Subject: Handling robots for our leased cells

Hello,

We build and lease cells that stack castings and crates. We run them ourselves and pay for every repair. We want a floor-mounted six-axis robot arm, 1,200 a year, to stand in all of them.

It must carry 50 kg, gripper included, with the weight centred up to 200 mm beyond the tool flange. Our cells are laid out for a reach of 2,046 mm from the swing axis to the wrist centre. We need 170°/s on the three main axes, 250°/s on roll and bend and 350°/s at the tool, each reached within half a second. Lines stand all round, so it must swing a full circle, 180° each way. It must also pass its load over its own head. It should return to a taught point within 0.1 mm.

Our floor plates are 750 x 550 mm and get M20 threads where you want them, and some stand on mezzanines, so keep the arm under 650 kg. Grippers have the ISO 9409-1-80-6-M8 face and need compressed air and a signal cable up at the arm. Our cabinet supplies three-phase 200 V, 5 kW, through one power cable and one signal cable.

The cells are dusty and get splashed: IP54, two shifts a day. ISO 10218-1 applies. If the control fails at full speed, something solid must stop each main axis.

Two fitters should be able to change any motor in the cell within two hours, with the arm left standing.

We can pay 25,000 euros an arm, without the cabinet. You are a foundry and machine shop that cuts its own gears. We know that your machines can't cut spiral teeth, and that your boring head doesn't reach every deep seat. Please design around that.

Regards,
Head of Cell Operations

## Design

**What 50 kg asks at full stretch**

I call the axes J1 (swing), J2 (shoulder), J3 (elbow), J4 (roll), J5 (bend) and J6 (tool). J2 lies 145 mm ahead of J1. The lower arm is 870 long, and the forearm axis lies 110 above J3 and runs 1,025 forward. The reach is 145 + 870 + √(1,025² + 110²) = 2,046 mm.

The load is 490 N, and 375 mm from J5 with a 175 mm wrist. I estimate 80 kg for the lower arm, 100 for the elbow, 18 for the forearm and 17 for the wrist.

- J2, stretched level: 490 x 2.276 = 1,115 N m from the load and about 1,760 from the arm, so 2,870. The reducer and motor give 3,100. Running up in 0.5 s brings it to about 5,600, of 7,800 peak.
- J3: 975 N m at rest, of 1,070; 1,750 running up, of 2,690.
- J1: about 550 kg m² x 5.9 rad/s² = 3,240 N m, of 4,900 peak.
- J4 and J5: 490 x 0.375 = 184, plus about 9 for the wrist itself, so 193 N m, of 220 and 230; about 260 running up, of 600 peak.
- J6: 130 N m, which would hold the load 265 mm off its axis; about 175 running up, of 280 peak.

J2 holds the arm without a spring or gas balancer. That saves a wearing part that the customer would have to replace.

**Where the wrist motors go**

The simplest wrist has its motors beside it. Two of them weigh 14.2 kg, and at the wrist they add 14.2 x 9.81 x 1.03 = 143 N m to J3. That makes 1,118, more than its 1,070. So all three wrist motors sit at the elbow and drive concentric shafts.

J4's shaft turns a hollow reducer at the forearm's root. J5's tube and J6's shaft run on to the wrist and turn their corners in mitre gears. J5's tube reaches 41.7 x 83 = 3,460 rpm. A needle bearing in its joint halves the inner shaft's span, which should put whirling at about 4,800 rpm.

The mitre teeth are straight, because the shop can't cut spiral ones. Case-hardening, superfinishing and shims for contact help, but they will be louder and wear sooner than spiral gears.

**No parallel link to the elbow**

A parallel link would leave J3's drive at the shoulder and relieve J2. But passing the load overhead with the lower arm upright takes half a turn at the elbow, and a parallelogram goes flat once in every half turn. J3 therefore has its motor and reducer on its own axis, with 286° of travel.

**One arm on one side**

A forked shoulder needs a second wall and bearing in line with the first. The bought cycloidal reducers contain their own main bearings, so one wall is enough. The J2 motor bolts to its left face, the reducer to its right, and the lower arm to the reducer. The elbow repeats this.

J2 and J3 have a ratio of 141. At 170°/s their motors turn at 3,995 rpm, of 4,000, so there is no speed in reserve.

**A full circle with the cables in the middle**

A motor on the swing axis would push the harness outside, where it would need room to wind. The J1 motor stands beside the axis instead. Its pinion drives a centre gear round a steel sleeve of 60 mm bore, which feeds a hollow reducer. The total ratio is 128.

A fixed dog and lug can't allow a full circle. A 26 mm dog, a 30 mm lug and two 10 mm buffers take 76 mm of the 1,338 mm circle, or 20°. So the dog under the turret tips a lever to either side of a slot in the base, and a buffer meets the cheek half a degree past 180°.

The drive's peak pushes with 4,900 / 0.213 = 23 kN, which the lever's neck should bear elastically. A runaway with the load at the flange carries ½ x 500 x 2.97² = 2.2 kJ. The S355 neck folds to absorb it, and the lever is then renewed. With the load 200 mm further out it is 2.4 kJ. J2 and J3 have cast dogs and polyurethane buffers. J2's runaway carries ½ x 460 x 2.97² = 2.0 kJ, so its 16 mm buffer, even squeezed flat, passes on over 125 kN. That stop needs more travel, and J3's 0.6 kJ needs the same sum.

**Iron up to the elbow, aluminium beyond**

The base is grey iron. The turret and lower arm are ductile iron, since they take J2's 7,800 N m. The elbow's castings weigh about 30 kg in A356. In iron they would add some 48 kg, or 410 N m at J2, which would then need 3,280 of its 3,100. So the castings from the elbow outward are aluminium.

The forearm is a 96 mm tube with 8 mm walls. Where its ribs begin it bears about 490 N m on 45,000 mm³, or 11 MPa at rest. The elbow casing is worked harder: about 55 MPa in its tunnel floor, by estimate, against a fatigue limit near 60. A crack there would drop the load, so the floor must be thickened to bring it near 30 MPa, the factor of two customary for such castings. Each kilogram takes about 10 N m of J2's spare 230.

**Sand, hobs and a laser for 1,200 a year**

Dies for castings of this size don't pay at this volume, so all castings are sand-cast, with 3 mm of stock on their main machined faces. Spur gears are 16MnCr5, hobbed and case-hardened. Flat covers are laser-cut sheet. Seats beyond the boring head are jig-ground in iron, and end-milled to a bore gauge in aluminium.

Motors, reducers, bearings and seals are bought. Each motor has its own brake and absolute encoder, and there are no second encoders at the joints.

**Cables in loops that are never wrung**

Each motor has a power line and an encoder line. With the user's cable and air hose, the arm's lines rise through the sleeve, cross J2 and J3 in loops of 42.5 mm conduit and run inside the lower arm between them. Each loop ends in a swivel on the joint's axis, so it keeps its shape. The lines inside do twist: 220° a metre in the loops, of 360 allowed, and 180° in about half a metre at J1, where they need more free length. The radii are 145 and 132 mm, at least 3.1 conduit diameters.

The price is width: the shoulder loop stands out to about 576 mm right of the arm's centre plane. The J1 and J2 lines have bends of only three diameters in the turret, where four is usual, and need a wider path.

**Building it and getting back in**

The base takes the J1 reducer, sleeve, stop and centre gear; then come the turret, its two drives and the lower arm. The elbow is built on a bench. Forearm, shafts, gear case and wrist motors follow, then the elbow's covers, and the wrist comes last. The harness has to be in before the covers close.

Every motor comes out with its pinion after four flange screws. J1 lifts upward and J2 pulls out to the left. J3 is behind a flat cover with six screws, J4 lies beside the casing, and J5 and J6 are behind a rear cover with five. The brakes are in the motors, so the arm must be slung before J2 or J3 is pulled. A sling can be forgotten, so both joints also need bolted locks, for 2,870 and 975 N m. A lock can be forgotten too, so a warning plate is screwed to the turret beside J2's motor, and another lies under two screws of J3's cover, which can't come off before it. Before a wrist motor is pulled, the gripper must come off. J1 to J3 are zeroed with an 8 mm pin, and the wrist axes with a pinned gauge.

**Check against the brief**

- Payload: missed as drawn, since the elbow casing lacks its factor of two in fatigue; once it has that, to be tested. The drives' torques hold the load, but J2's and J3's by under a tenth on estimated masses, which must be worked out from the model, and the supplier has to confirm the rating of J4's main bearings, 1,850 N m of tilt against about 700 at rest.
- Reach: met, 2,046 mm.
- Speeds: J2's run-up at full stretch will probably be missed, and J1's and J3's are in doubt; the rest is to be tested. The motors' top speeds allow them: at most 4,090 rpm in the wrist, of 4,500, and 3,995 in J2 and J3, of 4,000. The reducers' peak torques allow the half-second run-up, but at full stretch J2's 5,600 N m at 170°/s is 16.6 kW, from a 4.4 kW motor whose torque falls off near its top speed. J2 needs a motor that gives 5,600 / 141 = 40 N m at 3,995 rpm, plus losses and what its own rotor takes to speed up, and for a moment over three times the cabinet's 5 kW. Or may J2 be slower at full stretch, in speed as well as run-up? Lifting at a steady 170°/s still takes 2,870 x 2.97 = 8.5 kW. J1's run-up takes 3,240 x 2.97 = 9.6 kW from a 3.7 kW motor and J3's 5.2 from 2.2, so both need checking on the motors' torque curves.
- Full circle: met, ±180°. Load over the head: met, as it takes 180° at the elbow from level, of 206°.
- 0.1 mm repeatability: to be tested.
- Floor plate: met, about 661 x 478 mm without the mating plugs, with eight M20 holes.
- Mass: met, 550 kg.
- Tool face, air and signal cable: met.
- 200 V and two cables: met. 5 kW: missed in J1's, J2's and J3's run-ups at full stretch, unless the cabinet can give more for a moment; over a real cycle, to be tested.
- IP54 and two shifts a day: to be tested.
- Stops under ISO 10218-1: not shown for J2 and J3; once redrawn, all are to be tested, above all the J1 lever at 2.4 kJ. The rest of the standard: not shown, to be assessed with the cabinet.
- Motor change in two hours: missed as drawn for J2 and J3, which lack their locks; the time is to be tested for all six. All are reached with the arm standing.
- 25,000 euros: not costed. Sand castings, straight teeth, motor-side encoders and the missing balancer serve it.

Other weak spots are the mitre gears' noise and wear (J5's run at 10 m/s, twice the usual limit for straight teeth, so their life is to be calculated), and thick places in the base, elbow casing and forearm where shrinkage voids may remain. The first castings are to be sectioned or X-rayed.

None of these changes is in the model below yet. Next:

1. Recalculate and redraw the elbow casing.
2. Design the two joint locks: the pose in which they hold the arm, and their seats on the castings.
3. Get the buyer's answer on J2's speed and run-up at full stretch, and on the cabinet's peak power.
4. Work out J2's and J3's stops, J1's and J3's motors, the lines' paths and the masses.

All four hold up the release, the third because the turret is bored and tapped for J2's motor.

design.py (build123d, millimetres) builds the pieces and their assembly, and ends with product, the parts list, where each made piece names the folder of its shop programs. Its other words: bodies: what moves as one, the first standing still; joins: how the copies of a body hold; joints: a tree, each at 0 in the pose drawn; stops: copies that meet at the end of a range; loops: pins that close a linkage; couples: gears, screws, belts and cables; followers: pushed along until they touch; cables: drawn only; order: each copy with the way it comes from, and how far; show: about six seconds of the product at work; stands: false if it is held, hung or bolted down; mounted: what a wall, door or bench holds; pushed: stays until it is moved on; yearly: how many are made in a year; spec: the ratings, loads, sizes and flows of such a product; drives: what moves each axis; tools: tool points with their payload. Part 1 of 5:

FILE: design.py
"""Six-axis handling robot, 50 kg payload, 2046 mm reach."""

import math
from collections import namedtuple
from functools import cache

from build123d import *


# Pairs of numbers lie across an axis: (y, z) across X, (x, z) across Y, (x, y) across Z.
CENTRE = (0, 0)


def polar(radius, angle, about=CENTRE):
    return (about[0] + radius * math.cos(math.radians(angle)), about[1] + radius * math.sin(math.radians(angle)))


def circle_of(count, across, first=0, about=CENTRE):
    return [polar(across / 2, first + 360 * k / count, about) for k in range(count)]


def rotated(corners, angle, about=CENTRE):
    """Corners turned about the origin, which then goes to `about`."""
    return [(*polar(math.hypot(a, b), math.degrees(math.atan2(b, a)) + angle, about), *more) for a, b, *more in corners]


def grid(along, across):
    return [(a, b) for a in along for b in across]


def both_sides(corners):
    """An outline from its half, mirrored in the second coordinate."""
    return corners + [(c[0], -c[1], *c[2:]) for c in corners[::-1] if c[1]]


# ---------------------------------------------------------------- axes
J2_AT = (-145, 540)
ARM_LENGTH = 870
ARM_SLOPE = 34.5  # above the level, laid back
J4_AT = (0, 110)  # forearm axis above J3
FOREARM_LENGTH = 1025
FLANGE_REACH = 175
ARM_FOLD = 10  # the least angle between lower arm and forearm
J2_RANGE = (-ARM_SLOPE, 225 - ARM_SLOPE)  # -90 to +135 from upright
J3_RANGE = (ARM_FOLD - ARM_SLOPE, 296 - ARM_SLOPE)  # -80 to +206 from square; with J2 that gives -215 to +296 from level
OVERRUN = 0.5  # degrees from the end of a range to its buffer
J3_AT = polar(ARM_LENGTH, ARM_SLOPE, J2_AT)
ON_FLOOR = Location()
ON_ARM = Pos(J2_AT[0], 0, J2_AT[1]) * Rot(0, -ARM_SLOPE, 0)
ON_ELBOW = Pos(J3_AT[0], 0, J3_AT[1])
ON_WRIST = ON_ELBOW * Pos(-FOREARM_LENGTH, 0, J4_AT[1])

# ---------------------------------------------------------------- shop sizes
STOCK = 3  # on cast faces that are machined
DRAFT = 1.5
LEAD_IN = 0.5
EDGE_BREAK = 0.4  # on the rims of the large castings' machined faces; small covers and sheet pieces are tumbled
RING_LEAD_IN = (2, 30)  # deep, degrees: opens wider than the O-ring that enters it
SEAL_LEAD_IN = 20  # degrees, of the cone that leads a lip seal onto its land: DIN 3760
SHEET = 2
PLATE = 3
BACKLASH = 0.08
HOB_RUN_OUT = 17
RELIEF_WIDE, RELIEF_DEEP = 3, 4  # at the end of a blind keyway
TIGHT = 0.02  # press fits
K5, SMALL_K5 = 0.01, 0.006  # journals of bearing rings that are pressed: from 20 across, and under that
THIN_RING_BORE = 0.004  # off the bore of a 6801 or 6901: the middle of its tolerance, ISO 492
SLIP = 0.04  # sliding fits, off the shaft
H7 = 0.02  # added to the seats of spigots and of bearing rings that slide: the middle of H7
SMALL_H7 = 0.01  # the same, to 30 across
H6 = 0.01  # off spigots, and off the journals of bearing rings that slide: the middle of h6
FLOAT = 0.5  # end play of a bearing that doesn't locate its shaft
# H7 seats that are beyond the boring head are jig-ground in iron, and end-milled to a bore gauge in aluminium
SHIM = 0.5  # DIN 988 packs behind the mitre gears, chosen at assembly for contact and backlash
ZERO_PIN = 8  # J1 to J3 are mastered by a pin through two reamed holes, which line up in the pose as drawn
GAUGE_PIN = 4  # J4 to J6 by a gauge, pinned to the pads on both sides of the joint and to the tool flange
PITCH = {3: 0.5, 4: 0.7, 5: 0.8, 6: 1, 8: 1.25, 10: 1.5, 12: 1.75, 16: 2, 20: 2.5}
TAP_DRILL = {3: 2.5, 4: 3.3, 5: 4.2, 6: 5, 8: 6.8, 10: 8.5, 12: 10.2, 16: 14}
CLEAR = {3: 3.4, 4: 4.5, 5: 5.5, 6: 6.6, 8: 9, 10: 11, 12: 13.5, 16: 17.5, 20: 22}
SCREW_BORES = (5.5, 6.6, 9, 14)
HEAD = {3: (5.5, 2.5), 4: (7, 3), 5: (8.5, 4), 6: (10, 5), 8: (13, 6), 10: (16, 8), 12: (18, 10), 16: (24, 14), 20: (30, 17)}  # ISO 4762: across, key

# ---------------------------------------------------------------- bought drives
Motor = namedtuple("Motor", "frame corner bolts screw spigot flange body brake shaft shoulder tip key fins groove plug_at terminal brake_box barrel", defaults=(0, 0))
J1_MOTOR = Motor(180, 38, 200, 12, 114.3, 18, 145, 205, 35, 5, 39, 10, 3, 9, 105, 24, 14)
J2_MOTOR = J1_MOTOR._replace(fins=10, groove=5, plug_at=182, brake_box=0)
J3_MOTOR = Motor(130, 22, 145, 8, 110, 12, 140, 172, 24, 5, 40, 8, 7, 4, 118, 38)
J4_MOTOR = Motor(140, 26, 145, 8, 110, 12, 100, 128, 19, 19, 48, 6, 6, 5, 105, 8, barrel=146)
WRIST_MOTOR = Motor(130, 22, 145, 8, 110, 12, 97, 123, 19, 15, 44, 6, 7, 4, 100, 8)
SPIGOT_HIGH = 4
ENCODER = (70, 38)  # square, long
ENCODER_SCREWS = [(-26, 26), (26, -26)]

Gear = namedtuple("Gear", "module teeth")
Cycloid = namedtuple("Cycloid", "across flange body pilot carrier out bore case_holes case_screw out_holes out_screw sun crank pins journal dowel")
J1_RING = circle_of(20, 332, 17)
J1_REDUCER = Cycloid(356, 81, 81, 300, 250, 88, 84, [(x, -y) for x, y in J1_RING], 12, circle_of(9, 190, 20), 16, Gear(1.5, 72), Gear(1.5, 50), 48, 32, polar(95, 40))
J2_REDUCER = Cycloid(325, 35, 70, 284, 250, 78, 40, circle_of(16, 304, 11.25), 12, circle_of(12, 200, 15), 16, Gear(1.5, 20), Gear(1.5, 70), 40, 36, polar(100, 30))
J3_REDUCER = Cycloid(244, 25, 68, 200, 176, 76, 32, circle_of(12, 222, 15), 10, circle_of(12, 146, 15), 12, Gear(1.25, 18), Gear(1.25, 63), 40, 28, polar(73, 30))
CYCLOID_PILOT = 10
CARRIER_DOWEL, OUTPUT_DOWEL = (10, 24, 12), (6, 16, 6)  # across, long, standing out
DOWEL_TRAVEL = 1  # each way, along its slot in the link
CRANK_GEAR = (-24, -12)  # from the case's mounting face
Wave = namedtuple("Wave", "across flange body long pilot cup disc out boss hub bore case_holes case_screw out_holes out_screw ratio dowel centre")
FOREARM_HOLES = [polar(65, rib + a) for rib in (0, 90, 180, 270) for a in (26, 45, 64)]
FLANGE_HOLES = circle_of(6, 68, 90)[1:]  # the dowel takes the sixth place
Hollow = namedtuple("Hollow", "across flange body long pilot back disc out boss hub bore case_holes case_screw out_holes out_screw ratio dowel")
J4_REDUCER = Hollow(184, 10, 154, 52, 150, 16, 146, 54, 100, 56, 42, circle_of(16, 169, 11.25), 8, FOREARM_HOLES, 8, 79, (62, 0))
J4_MAIN_BEARINGS, J4_INPUT = (-16, 21), (-17, 30)  # from the case's mounting face
J4_PASSAGE = (0, -54)  # grease goes in at the nose, and out through the carrier to a plug under the forearm
J6_REDUCER = Wave(138, 21, 113, 30, 100, 82, 86, 37, 30, 20, 12, circle_of(12, 125, 15), 5, FLANGE_HOLES, 8, 50, (0, 30), [(28 + H7, 26), (24, 28), (0, 41)])
WAVE_PILOT = 6
WAVE_HUB, WAVE_CAM = 17, 9  # the wave generator, behind and ahead of the mounting face
WAVE_FLOOR = 19
J5_RATIO = 83
J5_ACROSS, J5_CAN, J5_DRUM, J5_PILOT = 172, 150, 141, 80
J5_BACK, J5_SPIGOT = 79, 146
J5_DOWEL = (52, 0)
J5_INNER_HOLES = circle_of(16, 126)
J5_OUTER_HOLES = circle_of(12, 161, 15)

# ---------------------------------------------------------------- gears
J1_PINION, J1_WHEEL = Gear(1.5, 23), Gear(1.5, 86)
WRIST_PINION, WRIST_WHEEL, WRIST_IDLER = Gear(2, 24), Gear(2, 28), Gear(2, 58)
CROSS_GEAR = Gear(1.5, 28)
J2_HUB, J3_HUB, J4_LAND, J5_LAND = 52, 40, 48, 34.9  # hardened and ground, for the lip seals that run on them
LARGE_BEVEL, SMALL_BEVEL = Gear(2.5, 22), Gear(2.5, 14)
BEVEL_BACKLASH = 0.1  # of a mitre pair


def apart(one, other):
    return one.module * (one.teeth + other.teeth) / 2


def tip_of(gear):
    return gear.module * (gear.teeth + 2)


# ---------------------------------------------------------------- base
FOOT_HIGH = 30
FOOT = [(92, 186, 12), (100, 232, 25), (172, 241, 40), (226, 196, 35), (226, 96)]
ANCHORS = grid((-195, 195), (-165, 165))
SPARE_ANCHORS = grid((-122, 122), (-208, 208))
COLUMNS = grid((-152, 152), (-150, 150))
BASE_FRONT, BASE_REAR = -240, 385
BASE_LOW, BASE_HIGH = 125, 145
BASE_SEAT, BASE_CEILING = 134, 113
BASE_WALL = 14
REAR_SCREWS = grid((-104, 0, 104), (22, 126))
FRONT_SCREWS = grid((-76, 76), (22, 108))
BASE_SOCKETS = [(-52, 74), (0, 74)]  # power, encoders
BASE_USER_AT, BASE_AIR_AT = (56, 92), (56, 52)
EARTH_STUDS = grid((-80,), (44, 64, 84, 104))  # one for each lead: to base, turret and lower arm, and from the socket
BASE_CLAMPS, CLAMP_LEVEL = grid((130,), (34, -34)), 58  # harness of the arm, lines of J1 and J2
BASE_BOND = (75, 0)
BASE_LEDGE = (325, 103, 149)
SOCKET_HOLE = (30, 60)
SOCKET_SCREWS = [(y, z + dz) for y, z in BASE_SOCKETS for dz in (-37, 37)]
BOX_TOP, BOX_FLOOR = 216, 153
BOX_REAR, BOX_SIDE, BOX_SWEEP = 373, 100, 236
BOX_SCREWS = grid((256, 350), (-66, 66))
LID_SCREWS = grid((271, 363), (-89, 89))
BOX_LEAD_AT, BOX_LEAD_HOLE = (262, 0), 20
GASKET, GASKET_SQUEEZED = 1.5, 1.2
BOX_FOOT = BASE_HIGH + GASKET_SQUEEZED
BOARD_AT, BOARD_SIZE, BOARD_THICK, BOARD_LEVEL = (304, 42), (60, 44), 1.6, 162
BOARD_HOLES = grid((-25, 25), (-17, 17))
BOARD_PLUGS = [(14, -10), (14, 10), (-16, 0)]  # battery, spare battery, encoders
BATTERY_AT = (308, -42)
SLEEVE_BORE, SLEEVE, SLEEVE_FOOT, SLEEVE_TOP = 60, 70, 76, 298
SLEEVE_NOSE, LINER_WALL, LINER_ENDS = 65, 2, (98, 303)
SLEEVE_SCREWS = circle_of(4, 96, 45)
# J1's grease goes in at the base, spreads in a recess under the carrier, rises through the reducer and leaves at the turret
J1_INLET, J1_INLET_FACE, J1_RISER, J1_RECESS = (-36, 124), 169, 67, (164, 3)

# ---------------------------------------------------------------- turret
TURRET_SEAT, TURRET_TOP, TURRET_RADIUS = 222, 258, 230
GEAR_CEILING, ROOM_FLOOR = 277, 291
DRUM_RADIUS, DRUM_TOP = 126, 415
J1_ANGLE = -61
J1_MOTOR_AT, J1_PAD = polar(apart(J1_PINION, J1_WHEEL), J1_ANGLE), 450
J1_TEETH = (258, 272)
J1_BEARING = 290
CENTRE_HUB = 100
RING_SEAT = TURRET_TOP - 1.5
# Every second hole of the reducer's ring takes a screw; the one under the shoulder wall moves on by a hole.
BUTTRESS_SCREW, JUNCTION_SCREW = J1_RING[9], J1_RING[16]  # these two stand in wells
TURRET_SCREWS = [*J1_RING[:8:2], BUTTRESS_SCREW, *J1_RING[10::2]]
WELL, WELL_MOUTH, BUTTRESS_TOP = 27, 22, 366
LEDGE, LEDGE_TOP = (180, TURRET_RADIUS + 9, 233, 305), 253
LEDGE_HOLES = [polar(196, angle) for angle in (238, 254, 270)]
SHOULDER_RADIUS = 190
J2_PAD, J2_SEAT = 35, 122
SHOULDER_BACK = J2_SEAT + STOCK - 1
EYE_AT, EYE_SEAT = (-275, 28), 590
WARNING_THICK, WARNING_FACE, WARNING_SCREWS = 1, 3, grid((-269,), (550, 578))  # J2's warning plate, on the eye bolt's boss beside the motor
REAR_EYES, REAR_EYE_SEAT = [polar(203, 0), polar(203, 34)], 320  # behind the centre of gravity
CAP_AT, CAP_FACE, CAP, CAP_BORE = (-45, 360), -135, 80, 54
ROUND_CAP_SCREWS, ROUND_CAP_SEAT = circle_of(6, 65), 3
JUNCTION_FACE = -195
JUNCTION = [(41, 272, 8), (190, 272, 8), (190, 402, 10), (142, 444, 10), (41, 444, 8)]
JUNCTION_ROOM = [(54, 304), (70, 291), (166, 291), (176, 304), (176, 372), (130, 428), (72, 428), (54, 412)]
JUNCTION_SCREWS = [(54, 430), (177, 394), (54, 286), (177, 286)]
JUNCTION_PADS = (84, 160)
CONDUIT_AT, JUNCTION_HOLE = (-166, 330), 44
TURRET_BOND, TURRET_BOND_FACE = (146, 330), -86
TURRET_EXIT, EXIT_FACE = (52, 326), 126
BUFFER_AT, BUFFER_LUG = (151, 336), (-74, -48)
J2_BUFFER, J3_BUFFER, BUFFER_LONG = 40, 20, 16
BUFFER_STUD = {J2_BUFFER: 8, J3_BUFFER: 6}
DOG_AT, DOG, DOG_SEAT = polar(213, 265), 26, 28
J1_ZERO, J2_ZERO, J2_ZERO_SCREW = (-218, 0), (9, 645), (3, 659)
# J1's grease outlet lies on the far side, level with the top of the teeth: they run in grease, under a cushion of air
J1_PLUG = (40, J1_TEETH[1])
J2_PLUGS = [polar(109, a, J2_AT) for a in (74, 112)]

# ---------------------------------------------------------------- J1 stop
# The dog tips a lever over to either side of its slot in the base, where a buffer meets the cheek half a degree past 180; 3 degrees on, the lever lies on it.
# Its neck bears the drive's 23 kN elastically. A runaway at full speed and reach, 2.2 kJ, folds it through 45 mm at up to 65 kN, and it is then renewed.
STOP_AT = (-DOG_AT[0], 32)
STOP_SWING, STOP_SQUEEZE = 13, 3
STOP_LONG, STOP_HEAD, STOP_THICK = 187, 52, 25
STOP_NECK = [(94, 20, 10), (168, 11, 6)]  # along the lever, half its width
STOP_SLOT, STOP_CHEEK, STOP_TOP = 94, 34, 116
STOP_FLOOR, STOP_BORE, STOP_SPIGOT = 190, 25, (24, 36)
STOP_PLAY = 0.8  # a side: takes up the rolled plate's 1 mm and its paint
J1_BUFFER, J1_BUFFER_LONG, J1_BUFFER_AT = 20, 10, 44

# ---------------------------------------------------------------- harness
LARGE_LINE, J3_LINE, SMALL_LINE, AIR_LINE, SIGNAL_LINE, EARTH_LINE = 17, 12, 9, 8, 5, 5
CONDUIT, CONDUIT_BORE = 42.5, 36
FITTING, FITTING_FLANGE, FITTING_NUT, FITTING_BEND = 64, 4, 28, 50
FITTING_SCREWS = grid((-26, 26), (-26, 26))
SWIVEL_LONG, BRACKET_HIGH, BRACKET_WIDE = 40, 109, 70
SWIVEL_HEADINGS = (30, 150)  # of the bends under the swivels, on the lower arm
JUNCTION_LINES = [(LARGE_LINE, (0, 9.5)), (LARGE_LINE, (0, -9.5)), (SIGNAL_LINE, (-13, 0)), (SIGNAL_LINE, (13, 0))]
J4_LINES = [(SMALL_LINE, (0, 3.5)), (SIGNAL_LINE, (0, -5.5))]
SADDLE_BORE, CLAMP_BORE, SADDLE_WIDE = 28, 34, 20
LUG = 1.6

# ---------------------------------------------------------------- lower arm: x from J2 to J3
ELBOW_AT = (ARM_LENGTH, 0)
ARM_RIM, ARM_NEAR, ARM_FAR, ARM_CAP = 128, 145, 255, 258
ARM_SEAT, ARM_WEB = 200, 224
ARM_WALL = 11
ARM_DOGS, ARM_PADS = (131, 172), [(x, 208, 165) for x in (395, 650)]
ARM_EAR, EAR_HOLES = (176, 192), [(-10, 198), (14, 206)]
ARM_OUTLINE = [(40, -150), (190, -40, 160), (620, -40, 200), (800, -100), (900, -100), (900, 128), (670, 160, 250), (100, 160, 90), (20, 128)]
ARM_ROOM = [(200, -26, 12), (632, -26, 60), (716, -52, 12), (716, 40, 90), (752, 134, 12), (668, 149, 100), (150, 149, 10), (200, 60, 120)]
HEAD_RADIUS = 140
HATCH = (352, 528, -12, 98)
HATCH_FACE = 143
HATCH_SCREWS = grid((363, 517), (-2, 88))
MARK_PAD = [(143, 127, 10), (167, 86, 10), (214, 88, 10), (214, 120, 40), (182, 160, 10)]
SHOULDER_CAP, ELBOW_CAP = 272, 212
SHOULDER_CAP_CIRCLE, ELBOW_CAP_CIRCLE = 256, 196
SHOULDER_CAP_SCREWS = circle_of(6, SHOULDER_CAP_CIRCLE, SWIVEL_HEADINGS[0])
ELBOW_CAP_SCREWS = circle_of(6, ELBOW_CAP_CIRCLE, SWIVEL_HEADINGS[1])
HARNESS_LINE = 60  # across the arm's far face
ARM_ENTRIES = grid((250, 640), (HARNESS_LINE,))
ARM_BONDS, ARM_BOND_FACE = grid((420, 460), (22,)), 236
J3_LUG = (149, 191, 105)  # inner and outer radius, near face
J3_ZERO = (176, 112)  # radius, angle

# ---------------------------------------------------------------- elbow: about J3
NOSE_FACE, NOSE_RADIUS = -297, 92
CASING_NEAR, CASING_FAR, CASING_TOP = -238, 102, 239
CASING_FRONT, CASING_REAR, CASING_LOW_FRONT = -87, 126, -130
BELLY_RADIUS = 132
COVER_FACE = -240
SIDE_SCREWS = [(-73, 81), (93, 78), (94, -8), (3, -122), (-119, -88), (-119, 31)]
SIDE_WINDOW = [(-108, -78), (-60, -96), (0, -110), (50, -98), (82, -70), (82, 62), (66, 78), (-58, 78), (-77, 58), (-77, 22), (-108, 22)]
J3_PAD, J3_SEAT, J3_RING = 38, 124, J3_REDUCER.across + 4
GEAR_FRONT, GEAR_BACK, WRIST_PAD = -69, 14, 27
IDLER_ANGLE, PINION_ANGLE = 160, 173
IDLER_AT = polar(apart(WRIST_WHEEL, WRIST_IDLER), IDLER_ANGLE, J4_AT)
SIDE_MOTOR_AT = polar(apart(WRIST_IDLER, WRIST_PINION), PINION_ANGLE, IDLER_AT)
J5_ANGLE = 67
J5_MOTOR_AT = polar(apart(WRIST_WHEEL, WRIST_PINION), J5_ANGLE, J4_AT)
J4_TEETH, J5_TEETH, J6_TEETH = (-67, -55), (-18, -6), (-1, 11)
GEAR_ROOMS = [(-196, 30, 77, 202), (-40, 54, 87, 202)]
GEAR_SCREWS = [(-184, 92), (-184, 190), (-135, 84), (-33, 194), (46, 102), (44, 192)]
GEAR_DOWEL = (-192, 118)
GEAR_PLUGS = [(-71, 92), (-71, 188)]
NOSE_PLUGS, J3_PLUG = -270, (0, 106.5)
AXLE, AXLE_SPIGOT, AXLE_SPACER, AXLE_PLAY = 20, (16, 8), 4, 0.2
AXLE_SHOULDERS = (J4_TEETH[0] - AXLE_SPACER, J6_TEETH[1] + AXLE_SPACER)
IDLER_HUB = 52
USER_PLATE = (-143, 54, -76, -4)
USER_SCREWS = grid((-134, 45), (-67, -13))
USER_AT, AIR_AT = (2, -40), (-108, -44)
REAR_COVER_SCREWS = [(-190, 232), (-71, 232), (-180, -8), (-60, -8), (60, -8)]
REAR_COVER_END = 195
BAR_AT, BAR_ENDS, BAR, BAR_WALL = (-263, 220), (-237, 310), 28, 3
BAR_SEAT = BAR_AT[1] - BAR / 2
BAR_SCREWS = grid((BAR_AT[0],), (-34, 34))
GUARD_LEVEL, GUARD_ENDS, GUARD_SIDES, GUARD_THICK = -117, (-265, -62), (-90, -40), 6
GUARD_SCREWS = grid((-108, -88), (-65,))
CASING_ENTRY, ENTRY_FACE = (-210, 160), 99
J3_BUFFERS, J3_DOG = grid((114,), (159, 181)), 28
J3_DOG_PLAN = (-J3_DOG / 2, J3_DOG / 2, J3_LUG[0] - 1, J3_LUG[1] + 1)
LEAD_EXIT, BELLY_TOP = (-107, -190), 44
TUNNEL_FLOOR = (16, 26)  # under and upper side
TUNNEL_WEB = [(-125, -64), (-77, -64), (-77, -24, 6), (-115, -24, 22), (-115, 20, 22), (-55, 46), (-55, 90), (-125, 90)]
TUNNEL_WEB_LEVELS, TUNNEL_BLEND = (8, 34), 20
CASING_BOND, CASING_BOND_FACE = (-26, -86), 62

# ---------------------------------------------------------------- forearm and wrist: about the wrist centre
FOREARM_ROOT = FOREARM_LENGTH + NOSE_FACE - J4_REDUCER.out
COLLAR_FRONT, COLLAR_SEAT, COLLAR_RADIUS, COLLAR_PAD = 605, 607, 75, -79
WASHER = 1.6
TUBE_RADIUS, TUBE_WALL = 48, 8
NECK = (45, 37)  # half width, half height
NECK_END, TUBE_START, RIB_START = 125, 172, 458
HOSE_PADS, HOSE_PAD_TOP = (191, 309), 54
HEAD_FRONT, HEAD_BORE = -35, 62
BEVEL_BORE, BEVEL_CORE = 60.6, 55
FRONT_BEARINGS = 44
LARGE_BEVEL_FACE = 22
SMALL_BEVEL_FACE = 12
J5_TUBE, J5_TUBE_END, J5_TUBE_BORE = 32, 30, 19
J5_JOINT, J5_SOCKET, J5_TENON = 500, 35, (26, 30)  # the J5 tube's two halves are pressed together here; the fit holds 180 N m, and carries 11
J6_SHAFT, JOURNAL = 16, 12
STEADY = (22, 16)  # a needle bearing in that joint halves the J6 shaft's span; the two shafts then whirl at 4800 rpm, and run to 3500
STEADY_AT = J5_JOINT + J5_TENON[1] + 1
J5_LAND_ENDS = (668, 687)
J4_PLUG = (FOREARM_ROOT - 14, 0)
SET_SCREW_AT = 37.5
WRIST_FACE = -FLANGE_REACH + 14 + J6_REDUCER.out
WRIST_NEAR, WRIST_FAR = -72, 70
WRIST_RADIUS = 70
FRONT_SHAFT_AT = (-2 * apart(CROSS_GEAR, CROSS_GEAR), 0)
WRIST_IDLER_AT = (-apart(CROSS_GEAR, CROSS_GEAR), 0)
WRIST_SIDE = [(-121, 44, 10), (-90, 50, 150), (0, 50, 150), (46, 43, 16)]
WRIST_COVER_SCREWS = [(x, side * z) for x, z in ((-108, 35), (-37, 41), (32, 34)) for side in (-1, 1)]
WRIST_COVER_SEAT, WRIST_CROWN = -85, -103
JACK_HOLES = [(-101, 39), (25, -38)]  # lift the cover off its sealant
CARTRIDGE = (26, 45, 70)  # nose, shoulder, top
FRONT_SHOULDER = 51
WRIST_SEAL, WRIST_SEAL_AT, WRIST_BEARING = (55, 68, 8), 50, (59, 68)
CARTRIDGE_SCREWS = circle_of(4, 47, 45)
STUD_SPIGOT = (8, 6)
# Grease: in and out of the J6 reducer; in at the front mitre pair, through its cartridge, and out below the side gears.
J6_PLUGS, J6_PASSAGE = grid((-101,), (-34, 34)), 14
BEVEL_PLUG, SIDE_PLUG, SIDE_PASSAGE = (-96, 0), (-54, -60), -33
HEAD_PLUG, HEAD_RIM = CENTRE, 50
CROSS_PIN, CROSS_END = 76, 91
CROSS_TEETH = (81, 91)
J6_KEY = (27, 37)
TOOL_HOLES = circle_of(6, 80)  # ISO 9409-1-80-6-M8
TOOL_PIN = (0, 40)


# ================================================================ sketches and features
PLANES = {"X": Plane.YZ, "Y": Plane.XZ, "Z": Plane.XY}
WAYS = {"+X": (1, 0, 0), "-X": (-1, 0, 0), "+Y": (0, 1, 0), "-Y": (0, -1, 0), "+Z": (0, 0, 1), "-Z": (0, 0, -1)}
CUT = Mode.SUBTRACT


def point(axis, level, at=CENTRE):
    return {"X": (level, *at), "Y": (at[0], level, at[1]), "Z": (*at, level)}[axis[-1]]


def plane(axis, level):
    return PLANES[axis].offset(-level if axis == "Y" else level)


def sense(side):
    return 1 if side[0] == "+" else -1


def facing(side, level, at=CENTRE, turn=0):
    """The place of a piece whose own z points to that side."""
    return Plane(point(side, level, at), x_dir=point(side, 0, polar(1, turn)), z_dir=WAYS[side]).location


def shifted(spots, by):
    return [(a + by[0], b + by[1]) for a, b in spots]


def disc(across, *spots):
    with BuildSketch() as sketch, Locations(*(spots or [CENTRE])):
        Circle(across / 2)
    return sketch.sketch


def outline(corners):
    """A polygon; a third number rounds that corner."""
    with BuildSketch() as sketch:
        turning = sum(p[0] * q[1] - q[0] * p[1] for p, q in zip(corners, corners[1:] + corners[:1]))
        Polygon(*[c[:2] for c in (corners if turning > 0 else corners[::-1])], align=None)
        for a, b, radius in (c for c in corners if len(c) > 2 and c[2]):
            fillet(sketch.vertices().sort_by_distance((a, b, 0))[0], radius)
    return sketch.sketch


def oblong(a0, a1, b0, b1, radius=0):
    with BuildSketch() as sketch, Locations(((a0 + a1) / 2, (b0 + b1) / 2)):
        RectangleRounded(a1 - a0, b1 - b0, radius) if radius else Rectangle(a1 - a0, b1 - b0)
    return sketch.sketch


def square(side, radius=0, at=CENTRE):
    return oblong(at[0] - side / 2, at[0] + side / 2, at[1] - side / 2, at[1] + side / 2, radius)


def boss(at, across, toward):
    """Round about a screw, and drawn out into the walls that lie that way."""
    (a0, a1), (b0, b1), r = *(sorted((c, c + way)) for c, way in zip(at, toward)), across / 2
    return oblong(a0 - r, a1 + r, b0 - r, b1 + r, r - 0.5)


def sector(inner, outer, start, end, about=CENTRE, radius=0):
    with BuildSketch() as sketch:
        add(disc(2 * outer, about) - disc(2 * inner, about))
        add(outline([about, *[polar(2 * outer, start + (end - start) * k / 3, about) for k in range(4)]]), mode=Mode.INTERSECT)
        if radius:
            fillet(sketch.vertices(), radius)
    return sketch.sketch


def pad(axis, start, end, sketch, mode=Mode.ADD, rounded=(0, 0), draft=0):
    """Extrudes a sketch from one level to another; its edges there may be rounded."""
    with BuildPart() as feature:
        extrude(plane(axis, start) * sketch, abs(end - start), dir=point(axis, math.copysign(1, end - start)), taper=draft)
        for level, radius in zip((start, end), rounded):
            if radius:
                fillet(feature.edges().filter_by_position(getattr(Axis, axis), level - 1e-3, level + 1e-3), radius)
    add(feature.part, mode=mode)


def lofted(axis, sections, mode=Mode.ADD):
    loft([plane(axis, level) * sketch for level, sketch in sections], ruled=True, mode=mode)


def revolved(section, axis="Z", at=CENTRE, mode=Mode.ADD):
    """Revolves (radius, level) corners about an axis."""
    with BuildPart() as feature:
        revolve(Plane.XZ * outline(section), Axis.Z)
    add(feature.part.moved(facing("+" + axis, 0, at, 90)) if axis != "Z" or at != CENTRE else feature.part, mode=mode)


def stepped(start, outside, inside=(), edge=LEAD_IN):
    """The section of a turned piece from its (diameter, up to level) steps, with chamfered outside corners. A pair of diameters is a cone."""

    def walk(steps):
        levels = [start] + [level for _, level in steps]
        ends = [size if isinstance(size, tuple) else (size, size) for size, _ in steps]
        return list(dict.fromkeys((d / 2, z) for pair, *span in zip(ends, levels, levels[1:]) for d, z in zip(pair, span)))

    corners = walk(outside) + walk(inside or [(0, outside[-1][1])])[::-1]
    section = []
    for before, here, after in zip(corners[-1:] + corners, corners, corners[1:] + corners[:1]):
        back, ahead = math.dist(before, here), math.dist(here, after)
        sharp = math.isclose((here[0] - before[0]) * (after[1] - here[1]) - (here[1] - before[1]) * (after[0] - here[0]), back * ahead)
        if sharp and 2 * here[0] not in (0, *SCREW_BORES) and edge and min(back, ahead) >= 3 * edge:
            section += [tuple(h + (o - h) * edge / far for h, o in zip(here, other)) for other, far in ((before, back), (after, ahead))]
        else:
            section.append(here)
    return section


def seal_cone(small, land):
    """The length of a lip seal's lead-in."""
    return round((land - small) / 2 / math.tan(math.radians(SEAL_LEAD_IN)), 1)


# A machined feature: the tool comes from `side` and cuts from `top` to `floor`. A size is a diameter or (a, b, corner radius).
Cut = namedtuple("Cut", "kind side top floor size spots cored lead fine turn", defaults=([CENTRE], 0, (LEAD_IN, 45), False, 0))


def faced(side, level, size, at=CENTRE, cored=0):
    return Cut("face", side, level + sense(side) * (STOCK + 1), level, size, [at], cored)


def spot_faced(side, level, size, *spots, cored=0):
    return Cut("pocket", side, level + sense(side) * (STOCK + 1), level, size, list(spots or [CENTRE]), cored)


def pocket(side, top, floor, size, at=CENTRE, cored=0):
    return Cut("pocket", side, top, floor, size, [at], cored)


def seat(side, top, floor, across, at=CENTRE, cored=0):
    return Cut("seat", side, top, floor, across, [at], cored)


def spigot_seat(side, top, floor, across, at=CENTRE, cored=0):
    return seat(side, top, floor, across + H7, at, cored)._replace(fine=True)


def ring_seat(side, top, floor, across, at=CENTRE, cored=0):
    return spigot_seat(side, top, floor, across, at, cored)._replace(lead=RING_LEAD_IN)


def drilled(side, top, floor, across, spots=(CENTRE,)):
    return Cut("drill", side, top, floor, across, list(spots))


def sunk(side, top, floor, across, spots=(CENTRE,)):
    return Cut("sink", side, top, floor, across, list(spots))


def back_faced(side, top, floor, across, spots):
    """Seats that no spindle reaches from their own side: they are cut through their holes."""
    return Cut("back", side, top, floor, across, list(spots))


def reamed(side, top, floor, across, spots=(CENTRE,)):
    return Cut("ream", side, top, floor, across, list(spots))


def tapped(side, top, depth, thread, spots=(CENTRE,)):
    return Cut("tap", side, top, top - sense(side) * depth, thread, list(spots))


def dowel_slot(side, top, dowel, at, about=CENTRE):
    """In a link, for the dowel that stands in its reducer's output. It points at the axis: the spigot centres the link, and the dowel only clocks it."""
    (across, _, out), heading = dowel, math.degrees(math.atan2(at[1] - about[1], at[0] - about[0]))
    wide = across + H7
    return pocket(side, top, top - sense(side) * (out + 0.5), (wide, wide + 2 * DOWEL_TRAVEL, wide / 2), at)._replace(turn=heading - 90)


def dowel_seat(side, top, dowel, at):
    return sunk(side, top, top - sense(side) * (dowel[1] - dowel[2]), dowel[0], [at])


def flipped(at, about=CENTRE):
    return (about[0] + at[0], about[1] - at[1])


def keyseat(shaft, width, depth, start, end):
    """For a DIN 6885 key, a tight fit, on the +x side of a shaft along z."""
    width -= TIGHT + K5
    return Cut("pocket", "+X", shaft / 2 + 0.5, shaft / 2 - depth, (width, abs(end - start), width / 2), [(0, (start + end) / 2)])


def around(box, margin, radius):
    """Size and centre of a pocket round a box."""
    return (box[1] - box[0] + 2 * margin, box[3] - box[2] + 2 * margin, radius), ((box[0] + box[1]) / 2, (box[2] + box[3]) / 2)


def drill_point(across):
    """Carbide drills have a point of 140 degrees; the large ones are of HSS, with 118."""
    return across / 2 * math.tan(math.radians(20 if across <= 20 else 31))


def key_outline(width, length):
    with BuildSketch() as sketch:
        SlotOverall(length, width, rotation=90)
    return sketch.sketch


def cutter(cut):
    """The room that a feature takes out, about its first level."""
    depth, size = abs(cut.top - cut.floor), cut.size
    with BuildPart() as tool:
        if isinstance(size, tuple):
            wide, high, radius = (*size, 0)[:3]
            pad("Z", 0, -depth, key_outline(wide, high) if 2 * radius == wide else oblong(-wide / 2, wide / 2, -high / 2, high / 2, radius))
        else:
            r = size / 2
            wall = [(r, 0), (r, -depth), (0, -depth)]
            if cut.kind == "seat":
                wall = [(r + cut.lead[0] * math.tan(math.radians(cut.lead[1])), 0), (r, -cut.lead[0]), *wall[1:]]
            elif cut.kind == "drill":
                wall[-1] = (0, -depth - drill_point(size))
            elif cut.kind == "ream":
                wall[1:] = [(r, -depth - 1), (0, -depth - 1 - drill_point(size))]
            elif cut.kind == "tap":
                pilot, deep = TAP_DRILL[size], depth + 3 * PITCH[size]
                wall[-1:] = [(pilot / 2, -depth), (pilot / 2, -deep), (0, -deep - drill_point(pilot))]
            revolved([(0, 0), *wall])
    return tool.part


def machine(cuts):
    for side in dict.fromkeys(cut.side for cut in cuts):
        for holes in (False, True):
            tools = [tool.moved(facing(side, cut.top, spot, cut.turn)) for cut in cuts if cut.side == side and (cut.kind in ("tap", "drill", "ream")) == holes for tool in [cutter(cut)] for spot in cut.spots]
            if tools:
                add(tools, mode=CUT)


def threads(cuts):
    return [{"male": False, "d": c.size, "pitch": PITCH[c.size], "from": point(c.side, c.top, s), "to": point(c.side, c.floor, s)} for c in cuts if c.kind == "tap" for s in c.spots]


Keyway = namedtuple("Keyway", "width to start end")


def keyway(way, mode=CUT):
    pad("Z", way.start, way.end, oblong(0, way.to, -way.width / 2, way.width / 2), mode)


def half_tooth(module, teeth, radius):
    """Half the angle that a 20 degree involute tooth spans at a radius, in degrees."""
    pitch = module * teeth / 2

    def involute(r):
        angle = math.acos(min(1, pitch * math.cos(math.radians(20)) / r))
        return math.tan(angle) - angle

    return math.degrees(math.pi / (2 * teeth) - BACKLASH / (2 * pitch) + involute(pitch) - involute(radius))


@cache
def gear_outline(gear):
    """A spur gear with a tooth on +x."""
    pitch = gear.module * gear.teeth / 2
    root, tip = pitch - 1.25 * gear.module, pitch + gear.module
    foot = max(root, pitch * math.cos(math.radians(20)))
    flank = [(r, half_tooth(*gear, r)) for r in (foot, 0.6 * foot + 0.4 * tip, tip)]
    edges, step = [], 360 / gear.teeth
    for k in range(gear.teeth):
        rising, falling = ([polar(r, k * step + way * a) for r, a in flank] for way in (-1, 1))
        edges += [Edge.make_three_point_arc(*rising), Edge.make_line(rising[2], falling[2]), Edge.make_three_point_arc(*falling[::-1])]
        gap = [falling[0], polar(root, k * step + flank[0][1]), polar(root, (k + 1) * step - flank[0][1]), polar(foot, (k + 1) * step - flank[0][1])]
        edges += [Edge.make_line(p, q) for p, q in zip(gap, gap[1:]) if math.dist(p, q) > 1e-6]
    return Sketch([Face(Wire(edges))])


def cut_teeth(gear, start, end):
    pad("Z", start, end, disc(tip_of(gear) + 2) - gear_outline(gear), CUT)


def meshed(turn, gear, other, toward):
    """How the other gear is turned when it lies in that direction from this one."""
    return toward + 180 - (turn - toward) * gear.teeth / other.teeth + 180 / other.teeth


def bevel_blank(gear, face):
    """Face, tip cone and back cone of a mitre gear whose apex is the origin."""
    pitch, addendum = gear.module * gear.teeth / 2, gear.module * math.sqrt(0.5)
    return [(face * (pitch + addendum) / (pitch - addendum), face), (pitch + addendum, pitch - addendum), (pitch - 2 * addendum, pitch + 2 * addendum)]


def bevel_gap(gear):
    """A tooth gap of a mitre gear about +x, with a rounded root, in the plane at 1 from the apex."""
    virtual = gear.teeth * math.sqrt(2)
    pitch = gear.module * virtual / 2
    side = []
    for height, share in ((-1.15, 0.3), (-1.08, 0.7), (-0.95, 1), (-0.65, 1), (-0.35, 1), (0, 1), (0.35, 1), (0.7, 1), (1.15, 1)):
        radius = pitch + height * gear.module
        half = (180 / virtual - half_tooth(gear.module, virtual, radius) + math.degrees((BEVEL_BACKLASH / 2 - BACKLASH) / (2 * pitch))) * math.sqrt(2)
        side.append(polar(radius / (2 * pitch - radius), share * half))
    return both_sides(side)


def cut_bevel_teeth(gear, face):
    levels = (face - 1, gear.module * (gear.teeth / 2 + 1.5))
    with BuildPart() as gap:
        lofted("Z", [(z, outline([(x * z, y * z) for x, y in bevel_gap(gear)])) for z in levels])
    add([gap.part.rotate(Axis.Z, (k + 0.5) * 360 / gear.teeth) for k in range(gear.teeth)], mode=CUT)


# ================================================================ castings: a body, the room that its core leaves, and the machining
def motor_holes(motor, at):
    return circle_of(4, motor.bolts, 45, at)


def saddle_holes(bore, at=CENTRE, turn=0):
    return circle_of(2, bore + 18, turn, at)


def fitting_cuts(level, *spots):
    return [spot_faced("+Y", level, (FITTING + 10, FITTING + 10, 10.5), *spots), tapped("+Y", level, 9.5, 5, [hole for at in spots for hole in shifted(FITTING_SCREWS, at)])]


def gauge_cuts(level, along, across):
    """Two pins and two screws for the mastering gauge."""
    holes = grid(along, across)
    return [reamed("-Y", level, level + 7, GAUGE_PIN, holes[::3]), tapped("-Y", level, 7, 4, holes[1:3])]


def cast_and_machined(body, room, cuts):
    with BuildPart() as piece:
        add(body)
        add(room, mode=CUT)
        machine(cuts)
    return piece.part


@cache
def base_body():
    with BuildPart() as body:
        pad("Z", -STOCK, FOOT_HIGH, outline(both_sides([(-c[0], *c[1:]) for c in FOOT[::-1]] + FOOT)), rounded=(0, 3))
        revolved([(0, 0), (183, 0), (181, 78, 12), (166, 122), (170, 124), (170, BASE_SEAT + 7), (0, BASE_SEAT + 7)])
        pad("Z", -STOCK, BASE_LOW, oblong(BASE_FRONT - STOCK, -110, -97, 97, 6), rounded=(0, 5))
        pad("Z", -STOCK, BASE_HIGH + STOCK, outline(both_sides([(110, 120), (240, 120, 40), (275, 134, 40), (BASE_REAR + STOCK, 134, 10)])), rounded=(0, 5))
        for x, y in COLUMNS:
            web = outline([(x, y * 0.9), (x * 0.9, y * 1.05), (x * 0.6, y * 0.92), (x * 0.6, y * 0.6), (x * 0.9, y * 0.7)])
            pad("Z", 10, BASE_LOW - 1, disc(38, (x, y)), rounded=(0, 4))
            pad("Z", 10, BASE_LOW - 2, web)
        front, inner, top = BASE_LEDGE
        for side in (-1, 1):
            pad("Z", BASE_HIGH - 6, top, oblong(front + 1, BASE_REAR - 1, *sorted((side * (inner + 1), side * 133)), 8), rounded=(0, 3))
        x, slot, block = STOP_AT[0], STOP_SLOT / 2 - STOCK, STOP_SLOT / 2 + STOP_CHEEK
        pad("Z", -STOCK, STOP_TOP, oblong(x - block, x + block, 140, STOP_FLOOR + STOP_THICK, 5) - oblong(x - slot, x + slot, STOP_FLOOR + STOCK, 260, 3))
        pad("Y", 150, J1_INLET_FACE, disc(22, J1_INLET))
    return body.part


@cache
def base_room():
    with BuildPart() as room:
        revolved([(0, -30), (152, -30), (152, 14), (167, 26), (167, 74), (152, BASE_CEILING - STOCK, 10), (34, BASE_CEILING - STOCK), (34, 170), (0, 170)])
        pad("X", 100, BASE_REAR - BASE_WALL, oblong(-106, 106, BASE_WALL, 108, 12))
        pad("X", 190, BASE_REAR - BASE_WALL, oblong(-105, 105, 30, BASE_HIGH - BASE_WALL, 12))
        pad("X", BASE_FRONT + BASE_WALL, -100, oblong(-83, 83, BASE_WALL, 108, 12))
        pad("X", 300, BASE_REAR + 30, oblong(-88, 88, 32, 116, 10))
        pad("X", BASE_FRONT - 30, -200, oblong(-60, 60, 35, 95, 10))
        pad("Z", CLAMP_LEVEL, BASE_CEILING, oblong(BASE_CLAMPS[0][0] - 11, BASE_CLAMPS[0][0] + 11, -70, 70, 5), CUT)
        pad("Y", STOP_FLOOR - STOP_SPIGOT[1] - 14, STOP_FLOOR, boss(STOP_AT, 2 * STOP_SPIGOT[0] + 4, (0, -9)), CUT)
    return room.part


BASE_CUTS = [
    faced("-Z", 0, (640, 490), (72, 0)),
    spot_faced("-Z", BASE_CEILING, 236, cored=66),
    tapped("-Z", BASE_CEILING, 12, 6, SLEEVE_SCREWS),
    tapped("-Z", CLAMP_LEVEL, 11, 5, [hole for at in BASE_CLAMPS for hole in saddle_holes(CLAMP_BORE, at, 90)]),
    tapped("-Z", BASE_CEILING, 10, 6, [BASE_BOND]),
    *[pocket("+Z", BASE_HIGH + STOCK + 1, BASE_HIGH, *around(box, 0, 10.5)) for box in ((100, BASE_LEDGE[0], -146, 146), (300, 400, -BASE_LEDGE[1], BASE_LEDGE[1]))],
    pocket("+Z", BASE_HIGH + 1, BASE_SEAT + 4, J1_REDUCER.across + 8, cored=66),
    spigot_seat("+Z", BASE_SEAT + 4, BASE_SEAT, J1_REDUCER.carrier, cored=66),
    pocket("+Z", BASE_SEAT, BASE_SEAT - J1_RECESS[1], J1_RECESS[0], cored=66),
    spigot_seat("+Z", BASE_SEAT - J1_RECESS[1], BASE_CEILING - 4, SLEEVE_FOOT, cored=66),
    drilled("+Z", BASE_SEAT - J1_RECESS[1], J1_INLET[1], 8, [(J1_INLET[0], J1_RISER)]),
    drilled("+Y", J1_INLET_FACE, J1_RISER - 8, TAP_DRILL[10], [J1_INLET]),
    tapped("+Y", J1_INLET_FACE, 13, 10, [J1_INLET]),
    drilled("+Z", BASE_SEAT, BASE_CEILING - 4, CLEAR[16], [(x, -y) for x, y in J1_REDUCER.out_holes]),
    Cut("pocket", "+Z", FOOT_HIGH + 1, FOOT_HIGH - 2, 40, ANCHORS + SPARE_ANCHORS),
    drilled("+Z", FOOT_HIGH - 2, -1, CLEAR[20], ANCHORS + SPARE_ANCHORS),
    dowel_slot("+Z", BASE_SEAT, CARRIER_DOWEL, flipped(J1_REDUCER.dowel)),
    reamed("+Z", BASE_LOW, BASE_LOW - 11, ZERO_PIN, [J1_ZERO]),
    tapped("+Z", BASE_HIGH, 17, 6, BOX_SCREWS),
    drilled("+Z", BASE_HIGH, 128, BOX_LEAD_HOLE, [BOX_LEAD_AT]),
    faced("+X", BASE_REAR, (274, 156), (0, 72)),
    tapped("+X", BASE_REAR, 11, 6, REAR_SCREWS),
    faced("-X", BASE_FRONT, (200, 136), (0, 61)),
    tapped("-X", BASE_FRONT, 11, 6, FRONT_SCREWS),
    pocket("+Y", STOP_FLOOR + STOP_THICK + 1, STOP_FLOOR, (STOP_SLOT, STOP_TOP + 28, 10.5), (STOP_AT[0], STOP_TOP / 2)),
    reamed("+Y", STOP_FLOOR, STOP_FLOOR - STOP_SPIGOT[1] - 1, STOP_SPIGOT[0], [STOP_AT]),
]


def make_base():
    return cast_and_machined(base_body(), base_room(), BASE_CUTS)


def box_outline(inset=0):
    """Its front follows the sweep of the turret."""
    return oblong(200, BOX_REAR - inset, inset - BOX_SIDE, BOX_SIDE - inset, 6) - disc(2 * (BOX_SWEEP + inset))


def lid_bosses():
    return [boss((x, y), 18, (12 * (x > BATTERY_AT[0]), math.copysign(12, y))) for x, y in LID_SCREWS]


@cache
def battery_box_body():
    with BuildPart() as body:
        pad("Z", BOX_TOP + STOCK, BOX_FOOT - STOCK, box_outline(), draft=DRAFT)
    return body.part


@cache
def battery_box_room():
    with BuildPart() as room:
        pad("Z", BOX_TOP + STOCK + 1, BOX_FLOOR + 2, box_outline(6), draft=DRAFT)
        for section in lid_bosses():
            pad("Z", BOX_FLOOR, BOX_TOP + STOCK + 2, section, CUT, draft=DRAFT)
        for at in shifted(BOARD_HOLES, BOARD_AT):
            pad("Z", BOX_FLOOR, BOARD_LEVEL + 2, disc(8, at), CUT, draft=DRAFT)
        pad("Z", BOX_FLOOR, BOARD_LEVEL + 2, oblong(BATTERY_AT[0] - 8, BATTERY_AT[0] + 8, BATTERY_AT[1] - 31, BATTERY_AT[1] + 31, 4), CUT, draft=DRAFT)
    return room.part


BATTERY_BOX_CUTS = [
    faced("-Z", BOX_FOOT, (170, 204), (294, 0)),
    faced("+Z", BOX_TOP, (170, 204), (294, 0)),
    pocket("+Z", BOARD_LEVEL + 3, BOARD_LEVEL, (68, 154, 6), (BOARD_AT[0], -2)),
    sunk("+Z", BOX_FLOOR + 3, BOX_FLOOR, 13, BOX_SCREWS),
    drilled("-Z", BOX_FOOT, BOX_FLOOR + 3, CLEAR[6], BOX_SCREWS),
    drilled("-Z", BOX_FOOT, BOX_FLOOR + 3, BOX_LEAD_HOLE, [BOX_LEAD_AT]),
    tapped("+Z", BOX_TOP, 11, 5, LID_SCREWS),
    tapped("+Z", BOARD_LEVEL, 8, 3, shifted(BOARD_HOLES, BOARD_AT)),
    tapped("+Z", BOARD_LEVEL, 11, 5, saddle_holes(SADDLE_BORE, BATTERY_AT, 90)),
]


def make_battery_box():
    return cast_and_machined(battery_box_body(), battery_box_room(), BATTERY_BOX_CUTS)

@cache
def turret_body():
    far = J2_SEAT + STOCK
    with BuildPart() as body:
        pad("Z", TURRET_SEAT - STOCK, TURRET_TOP, disc(2 * TURRET_RADIUS), rounded=(0, 4))
        pad("Z", TURRET_SEAT - STOCK, TURRET_TOP, outline([polar(240, 209), (*polar(219, 216), 8), (*polar(219, 232), 4), polar(244, 233)]), CUT)
        pad("Z", LEDGE_TOP, TURRET_TOP, sector(LEDGE[0], LEDGE[1] + 20, LEDGE[2] - 2, LEDGE[3], radius=6), CUT)
        pad("Z", TURRET_SEAT + 6, LEDGE_TOP, sector(*LEDGE, radius=6), rounded=(2, 2))
        revolved([(0, 250), (DRUM_RADIUS + 4, 250), (DRUM_RADIUS - 2, 290), (DRUM_RADIUS - 4, DRUM_TOP, 30), (0, DRUM_TOP)])
        # shoulder wall with its neck, buttress, rib, top lug and eye boss
        revolved([(0, J2_PAD - STOCK), (118, J2_PAD - STOCK, 4), (122, 50, 5), (150, 52, 30), (SHOULDER_RADIUS, 70, 10), (SHOULDER_RADIUS, far, 3), (0, far)], "Y", J2_AT)
        pad("Y", 56, SHOULDER_BACK, outline([(-197, 250), (-197, 325, 50), (-270, 410), (-100, 480), (30, 500), (40, 420, 40), (90, 380, 30), (90, 250)]), rounded=(8, 0))
        pad("Z", 250, BUTTRESS_TOP, outline([(-196, 70), (-196, -14, 14), (-150, -27, 20), (-90, -42), (-90, 70)]), rounded=(0, 10))
        pad("Y", 28, 70, sector(134, 152, 178, 258, J2_AT), rounded=(6, 0))
        pad("Y", 62, far - 2, oblong(-181, -125, 700, 760, 4), rounded=(3, 0))
        pad("Y", 47, 75, sector(141, 178, 47, 81, J2_AT, 6), rounded=(2, 0))
        pad("Y", 66, far - 2, sector(180, 208, 30, 42, J2_AT, 3))
        pad("Z", 537, EYE_SEAT + 2, outline([(-322, 80), (-300, WARNING_FACE, 18), (-243, WARNING_FACE, 8), (-243, 80)]), rounded=(3, 4))
        # pedestal of the J1 motor, junction box and round cap
        pad("Z", 250, J1_PAD - 10, oblong(-28, 127, -134, 12, 22))
        pad("Z", J1_PAD - 24, J1_PAD + STOCK, oblong(-46, 128, -157, 14, 16), rounded=(5, 0))
        pad("Y", JUNCTION_FACE - STOCK, -66, outline(JUNCTION), rounded=(0, 8))
        pad("Z", 250, 280, outline([(42, -100), (42, -186), (126, -186), (188, -122), (188, -70), (100, -70)]))
        pad("Y", CAP_FACE - STOCK, -80, disc(CAP + 6, CAP_AT))
        pad("Z", 650, 664, disc(18, (-138, 43)))
        for at in REAR_EYES:
            pad("Z", TURRET_TOP - 2, REAR_EYE_SEAT + STOCK, disc(42, at), draft=DRAFT)
        pad("Y", 100, EXIT_FACE + STOCK, square(FITTING + 4, 8, TURRET_EXIT))
        pad("Y", 110, BUFFER_AT[0] + J2_BUFFER / 2 + 1, oblong(*BUFFER_LUG, 250, BUFFER_AT[1] + J2_BUFFER / 2 + 2, 3))
    return body.part


@cache
def turret_room():
    with BuildPart() as room:
        revolved([(0, 190), (147, 190), (147, 231), (133, 231), (133, 246), (107, 246), (107, GEAR_CEILING - STOCK), (35, GEAR_CEILING - STOCK), (35, ROOM_FLOOR),
                  (110, ROOM_FLOOR, 8), (110, DRUM_TOP - 13, 20), (0, DRUM_TOP - 13)])
        pad("Z", ROOM_FLOOR, J1_PAD - 24, oblong(-15, 114, -121, 0, 14))
        pad("Y", JUNCTION_FACE - 30, -78, outline([(*corner, 8) for corner in JUNCTION_ROOM]))
        # a tube keeps the cables off the J1 pinion's shaft
        pad("Z", 280, J1_PAD - 20, disc(78, J1_MOTOR_AT), CUT)
        revolved([(0, GEAR_CEILING - 10), (28, GEAR_CEILING - 10), (28, J1_BEARING + 8), (33, J1_BEARING + 20), (33, J1_PAD + 30), (0, J1_PAD + 30)], "Z", J1_MOTOR_AT)
        pad("Y", TURRET_BOND_FACE, -70, disc(20, TURRET_BOND), CUT)
        pad("Y", CAP_FACE - 30, -60, disc(CAP_BORE - 6, CAP_AT))
        pad("X", 30, 70, disc(JUNCTION_HOLE, CONDUIT_AT))
        pad("Y", 60, 160, disc(40, TURRET_EXIT))
        revolved([(0, 5), (29, 5), (29, 56), (76, 56, 8), (82, 70, 4), (129, 70, 8), (129, 113), (139, 113), (139, 155), (0, 155)], "Y", J2_AT)
        # the buttress is hollow, and opens into the drum; the neck beside it is solid, and feeds the shoulder wall as it freezes
        hollow = outline([(-181, 58, 6), (-181, -3, 6), (-148, -13, 10), (-60, -35), (-60, 58)])
        pad("Z", ROOM_FLOOR, 350, hollow)
        pad("Z", 264, ROOM_FLOOR + 4, hollow - disc(2 * DRUM_RADIUS + 4))
        pad("Z", RING_SEAT + STOCK, ROOM_FLOOR + 4, disc(WELL, BUTTRESS_SCREW, JUNCTION_SCREW))
    return room.part


TURRET_CUTS = [
    faced("-Z", TURRET_SEAT, 2 * TURRET_RADIUS + 4, cored=290),
    ring_seat("-Z", TURRET_SEAT, TURRET_SEAT + 11, J1_REDUCER.pilot, cored=262),
    pocket("-Z", TURRET_SEAT + 11, 245, 272, cored=262),
    pocket("-Z", 245, 249, 272, cored=210),
    pocket("-Z", 249, GEAR_CEILING - 4, 220, cored=210),
    pocket("-Z", GEAR_CEILING - 4, GEAR_CEILING, 220, cored=66),
    seat("-Z", GEAR_CEILING, GEAR_CEILING + 8, 85, cored=66),
    pocket("-Z", GEAR_CEILING + 8, ROOM_FLOOR + 1, 76, cored=66),
    pocket("-Z", 249, GEAR_CEILING, 66, J1_MOTOR_AT, 52),
    spigot_seat("-Z", GEAR_CEILING, J1_BEARING + 17, 62, J1_MOTOR_AT, 52),
    spigot_seat("-Z", TURRET_SEAT, TURRET_SEAT + DOG_SEAT, DOG, DOG_AT),
    reamed("-Z", TURRET_SEAT, TURRET_TOP + 1, ZERO_PIN, [J1_ZERO]),
    spot_faced("+Z", J1_PAD, (182, 176, 14), (J1_MOTOR_AT[0], J1_MOTOR_AT[1])),
    spigot_seat("+Z", J1_PAD, J1_PAD - 5, J1_MOTOR.spigot, J1_MOTOR_AT, 62),
    tapped("+Z", J1_PAD, 20, 12, motor_holes(J1_MOTOR, J1_MOTOR_AT)),
    drilled("-Z", TURRET_SEAT, TURRET_TOP + 1, CLEAR[12], TURRET_SCREWS),
    drilled("+Z", BUTTRESS_TOP, 349, WELL_MOUTH, [BUTTRESS_SCREW]),
    drilled("+Z", J1_PAD, J1_PAD - 25, CLEAR[12], [JUNCTION_SCREW]),
    drilled("+Y", SHOULDER_BACK, SHOULDER_BACK - 26, TAP_DRILL[10], [J1_PLUG]),
    tapped("+Y", SHOULDER_BACK, 14, 10, [J1_PLUG]),
    pocket("+Z", EYE_SEAT + 3, EYE_SEAT, 38, EYE_AT),
    tapped("+Z", EYE_SEAT, 31, 16, [EYE_AT]),
    back_faced("+Z", RING_SEAT + 4, RING_SEAT, 20, TURRET_SCREWS),
    spot_faced("+Z", REAR_EYE_SEAT, 44, *REAR_EYES),
    tapped("+Z", REAR_EYE_SEAT, 31, 16, REAR_EYES),
    tapped("+Z", 664, 12, 8, [(-138, 43)]),
    tapped("-Y", -157, 12, 8, [(13, J1_PAD - 11)]),
    reamed("-Y", 66, J2_SEAT + STOCK, ZERO_PIN, [J2_ZERO]),
    tapped("-Y", 66, 14, 8, [J2_ZERO_SCREW]),
    tapped("-Y", WARNING_FACE, 9, 4, WARNING_SCREWS),
    tapped("+Z", LEDGE_TOP, 12, 8, LEDGE_HOLES[::2]),
    tapped("+Z", LEDGE_TOP, 8, 4, LEDGE_HOLES[1:2]),
    spot_faced("-Y", J2_PAD, (186, 186, 40), J2_AT),
    spigot_seat("-Y", J2_PAD, J2_PAD + 5, J2_MOTOR.spigot, J2_AT, 54),
    seat("-Y", J2_PAD + 5, J2_PAD + 15, 68, J2_AT, 54),
    tapped("-Y", J2_PAD, 20, 12, motor_holes(J2_MOTOR, J2_AT)),
    drilled("-Y", J2_PAD - STOCK, 71, TAP_DRILL[10], J2_PLUGS),
    tapped("-Y", J2_PAD - STOCK, 13, 10, J2_PLUGS),
    tapped("-Y", J2_PAD - STOCK, 10, 6, [polar(104, 102, J2_AT)]),
    spot_faced("-Y", JUNCTION_FACE, (172, 184, 10), (116, 358)),
    tapped("-Y", JUNCTION_FACE, 15, 8, JUNCTION_SCREWS),
    tapped("-Y", TURRET_BOND_FACE, 10, 6, [TURRET_BOND]),
    spot_faced("-Y", CAP_FACE, CAP + 10, CAP_AT, cored=CAP_BORE - 10),
    seat("-Y", CAP_FACE, CAP_FACE + 10, CAP_BORE, CAP_AT, CAP_BORE - 10),
    tapped("-Y", CAP_FACE, 7, 3, shifted(ROUND_CAP_SCREWS, CAP_AT)),
    spot_faced("+Y", J2_SEAT, J2_REDUCER.across + 5, J2_AT, cored=274),
    ring_seat("+Y", J2_SEAT, J2_SEAT - 11, J2_REDUCER.pilot, J2_AT, 254),
    tapped("+Y", J2_SEAT, 23, 12, shifted(J2_REDUCER.case_holes, J2_AT)),
    *fitting_cuts(EXIT_FACE, TURRET_EXIT),
    tapped("+X", BUFFER_LUG[1], 29, BUFFER_STUD[J2_BUFFER], [BUFFER_AT]),
]


def make_turret():
    return cast_and_machined(turret_body(), turret_room(), TURRET_CUTS)


@cache
def junction_cover_body():
    with BuildPart() as body:
        pad("Y", JUNCTION_FACE + STOCK, JUNCTION_FACE - 26, outline(JUNCTION), rounded=(0, 4), draft=DRAFT)
        pad("X", 30, 200, outline([(JUNCTION_FACE - 27, 404), (JUNCTION_FACE - 11, 446), (JUNCTION_FACE - 27, 446)]), CUT)
        for x in JUNCTION_PADS:
            pad("Y", JUNCTION_FACE - 20, JUNCTION_FACE - 32, oblong(x - 14, x + 14, 298, 370, 13), rounded=(0, 2), draft=4 * DRAFT)
    return body.part
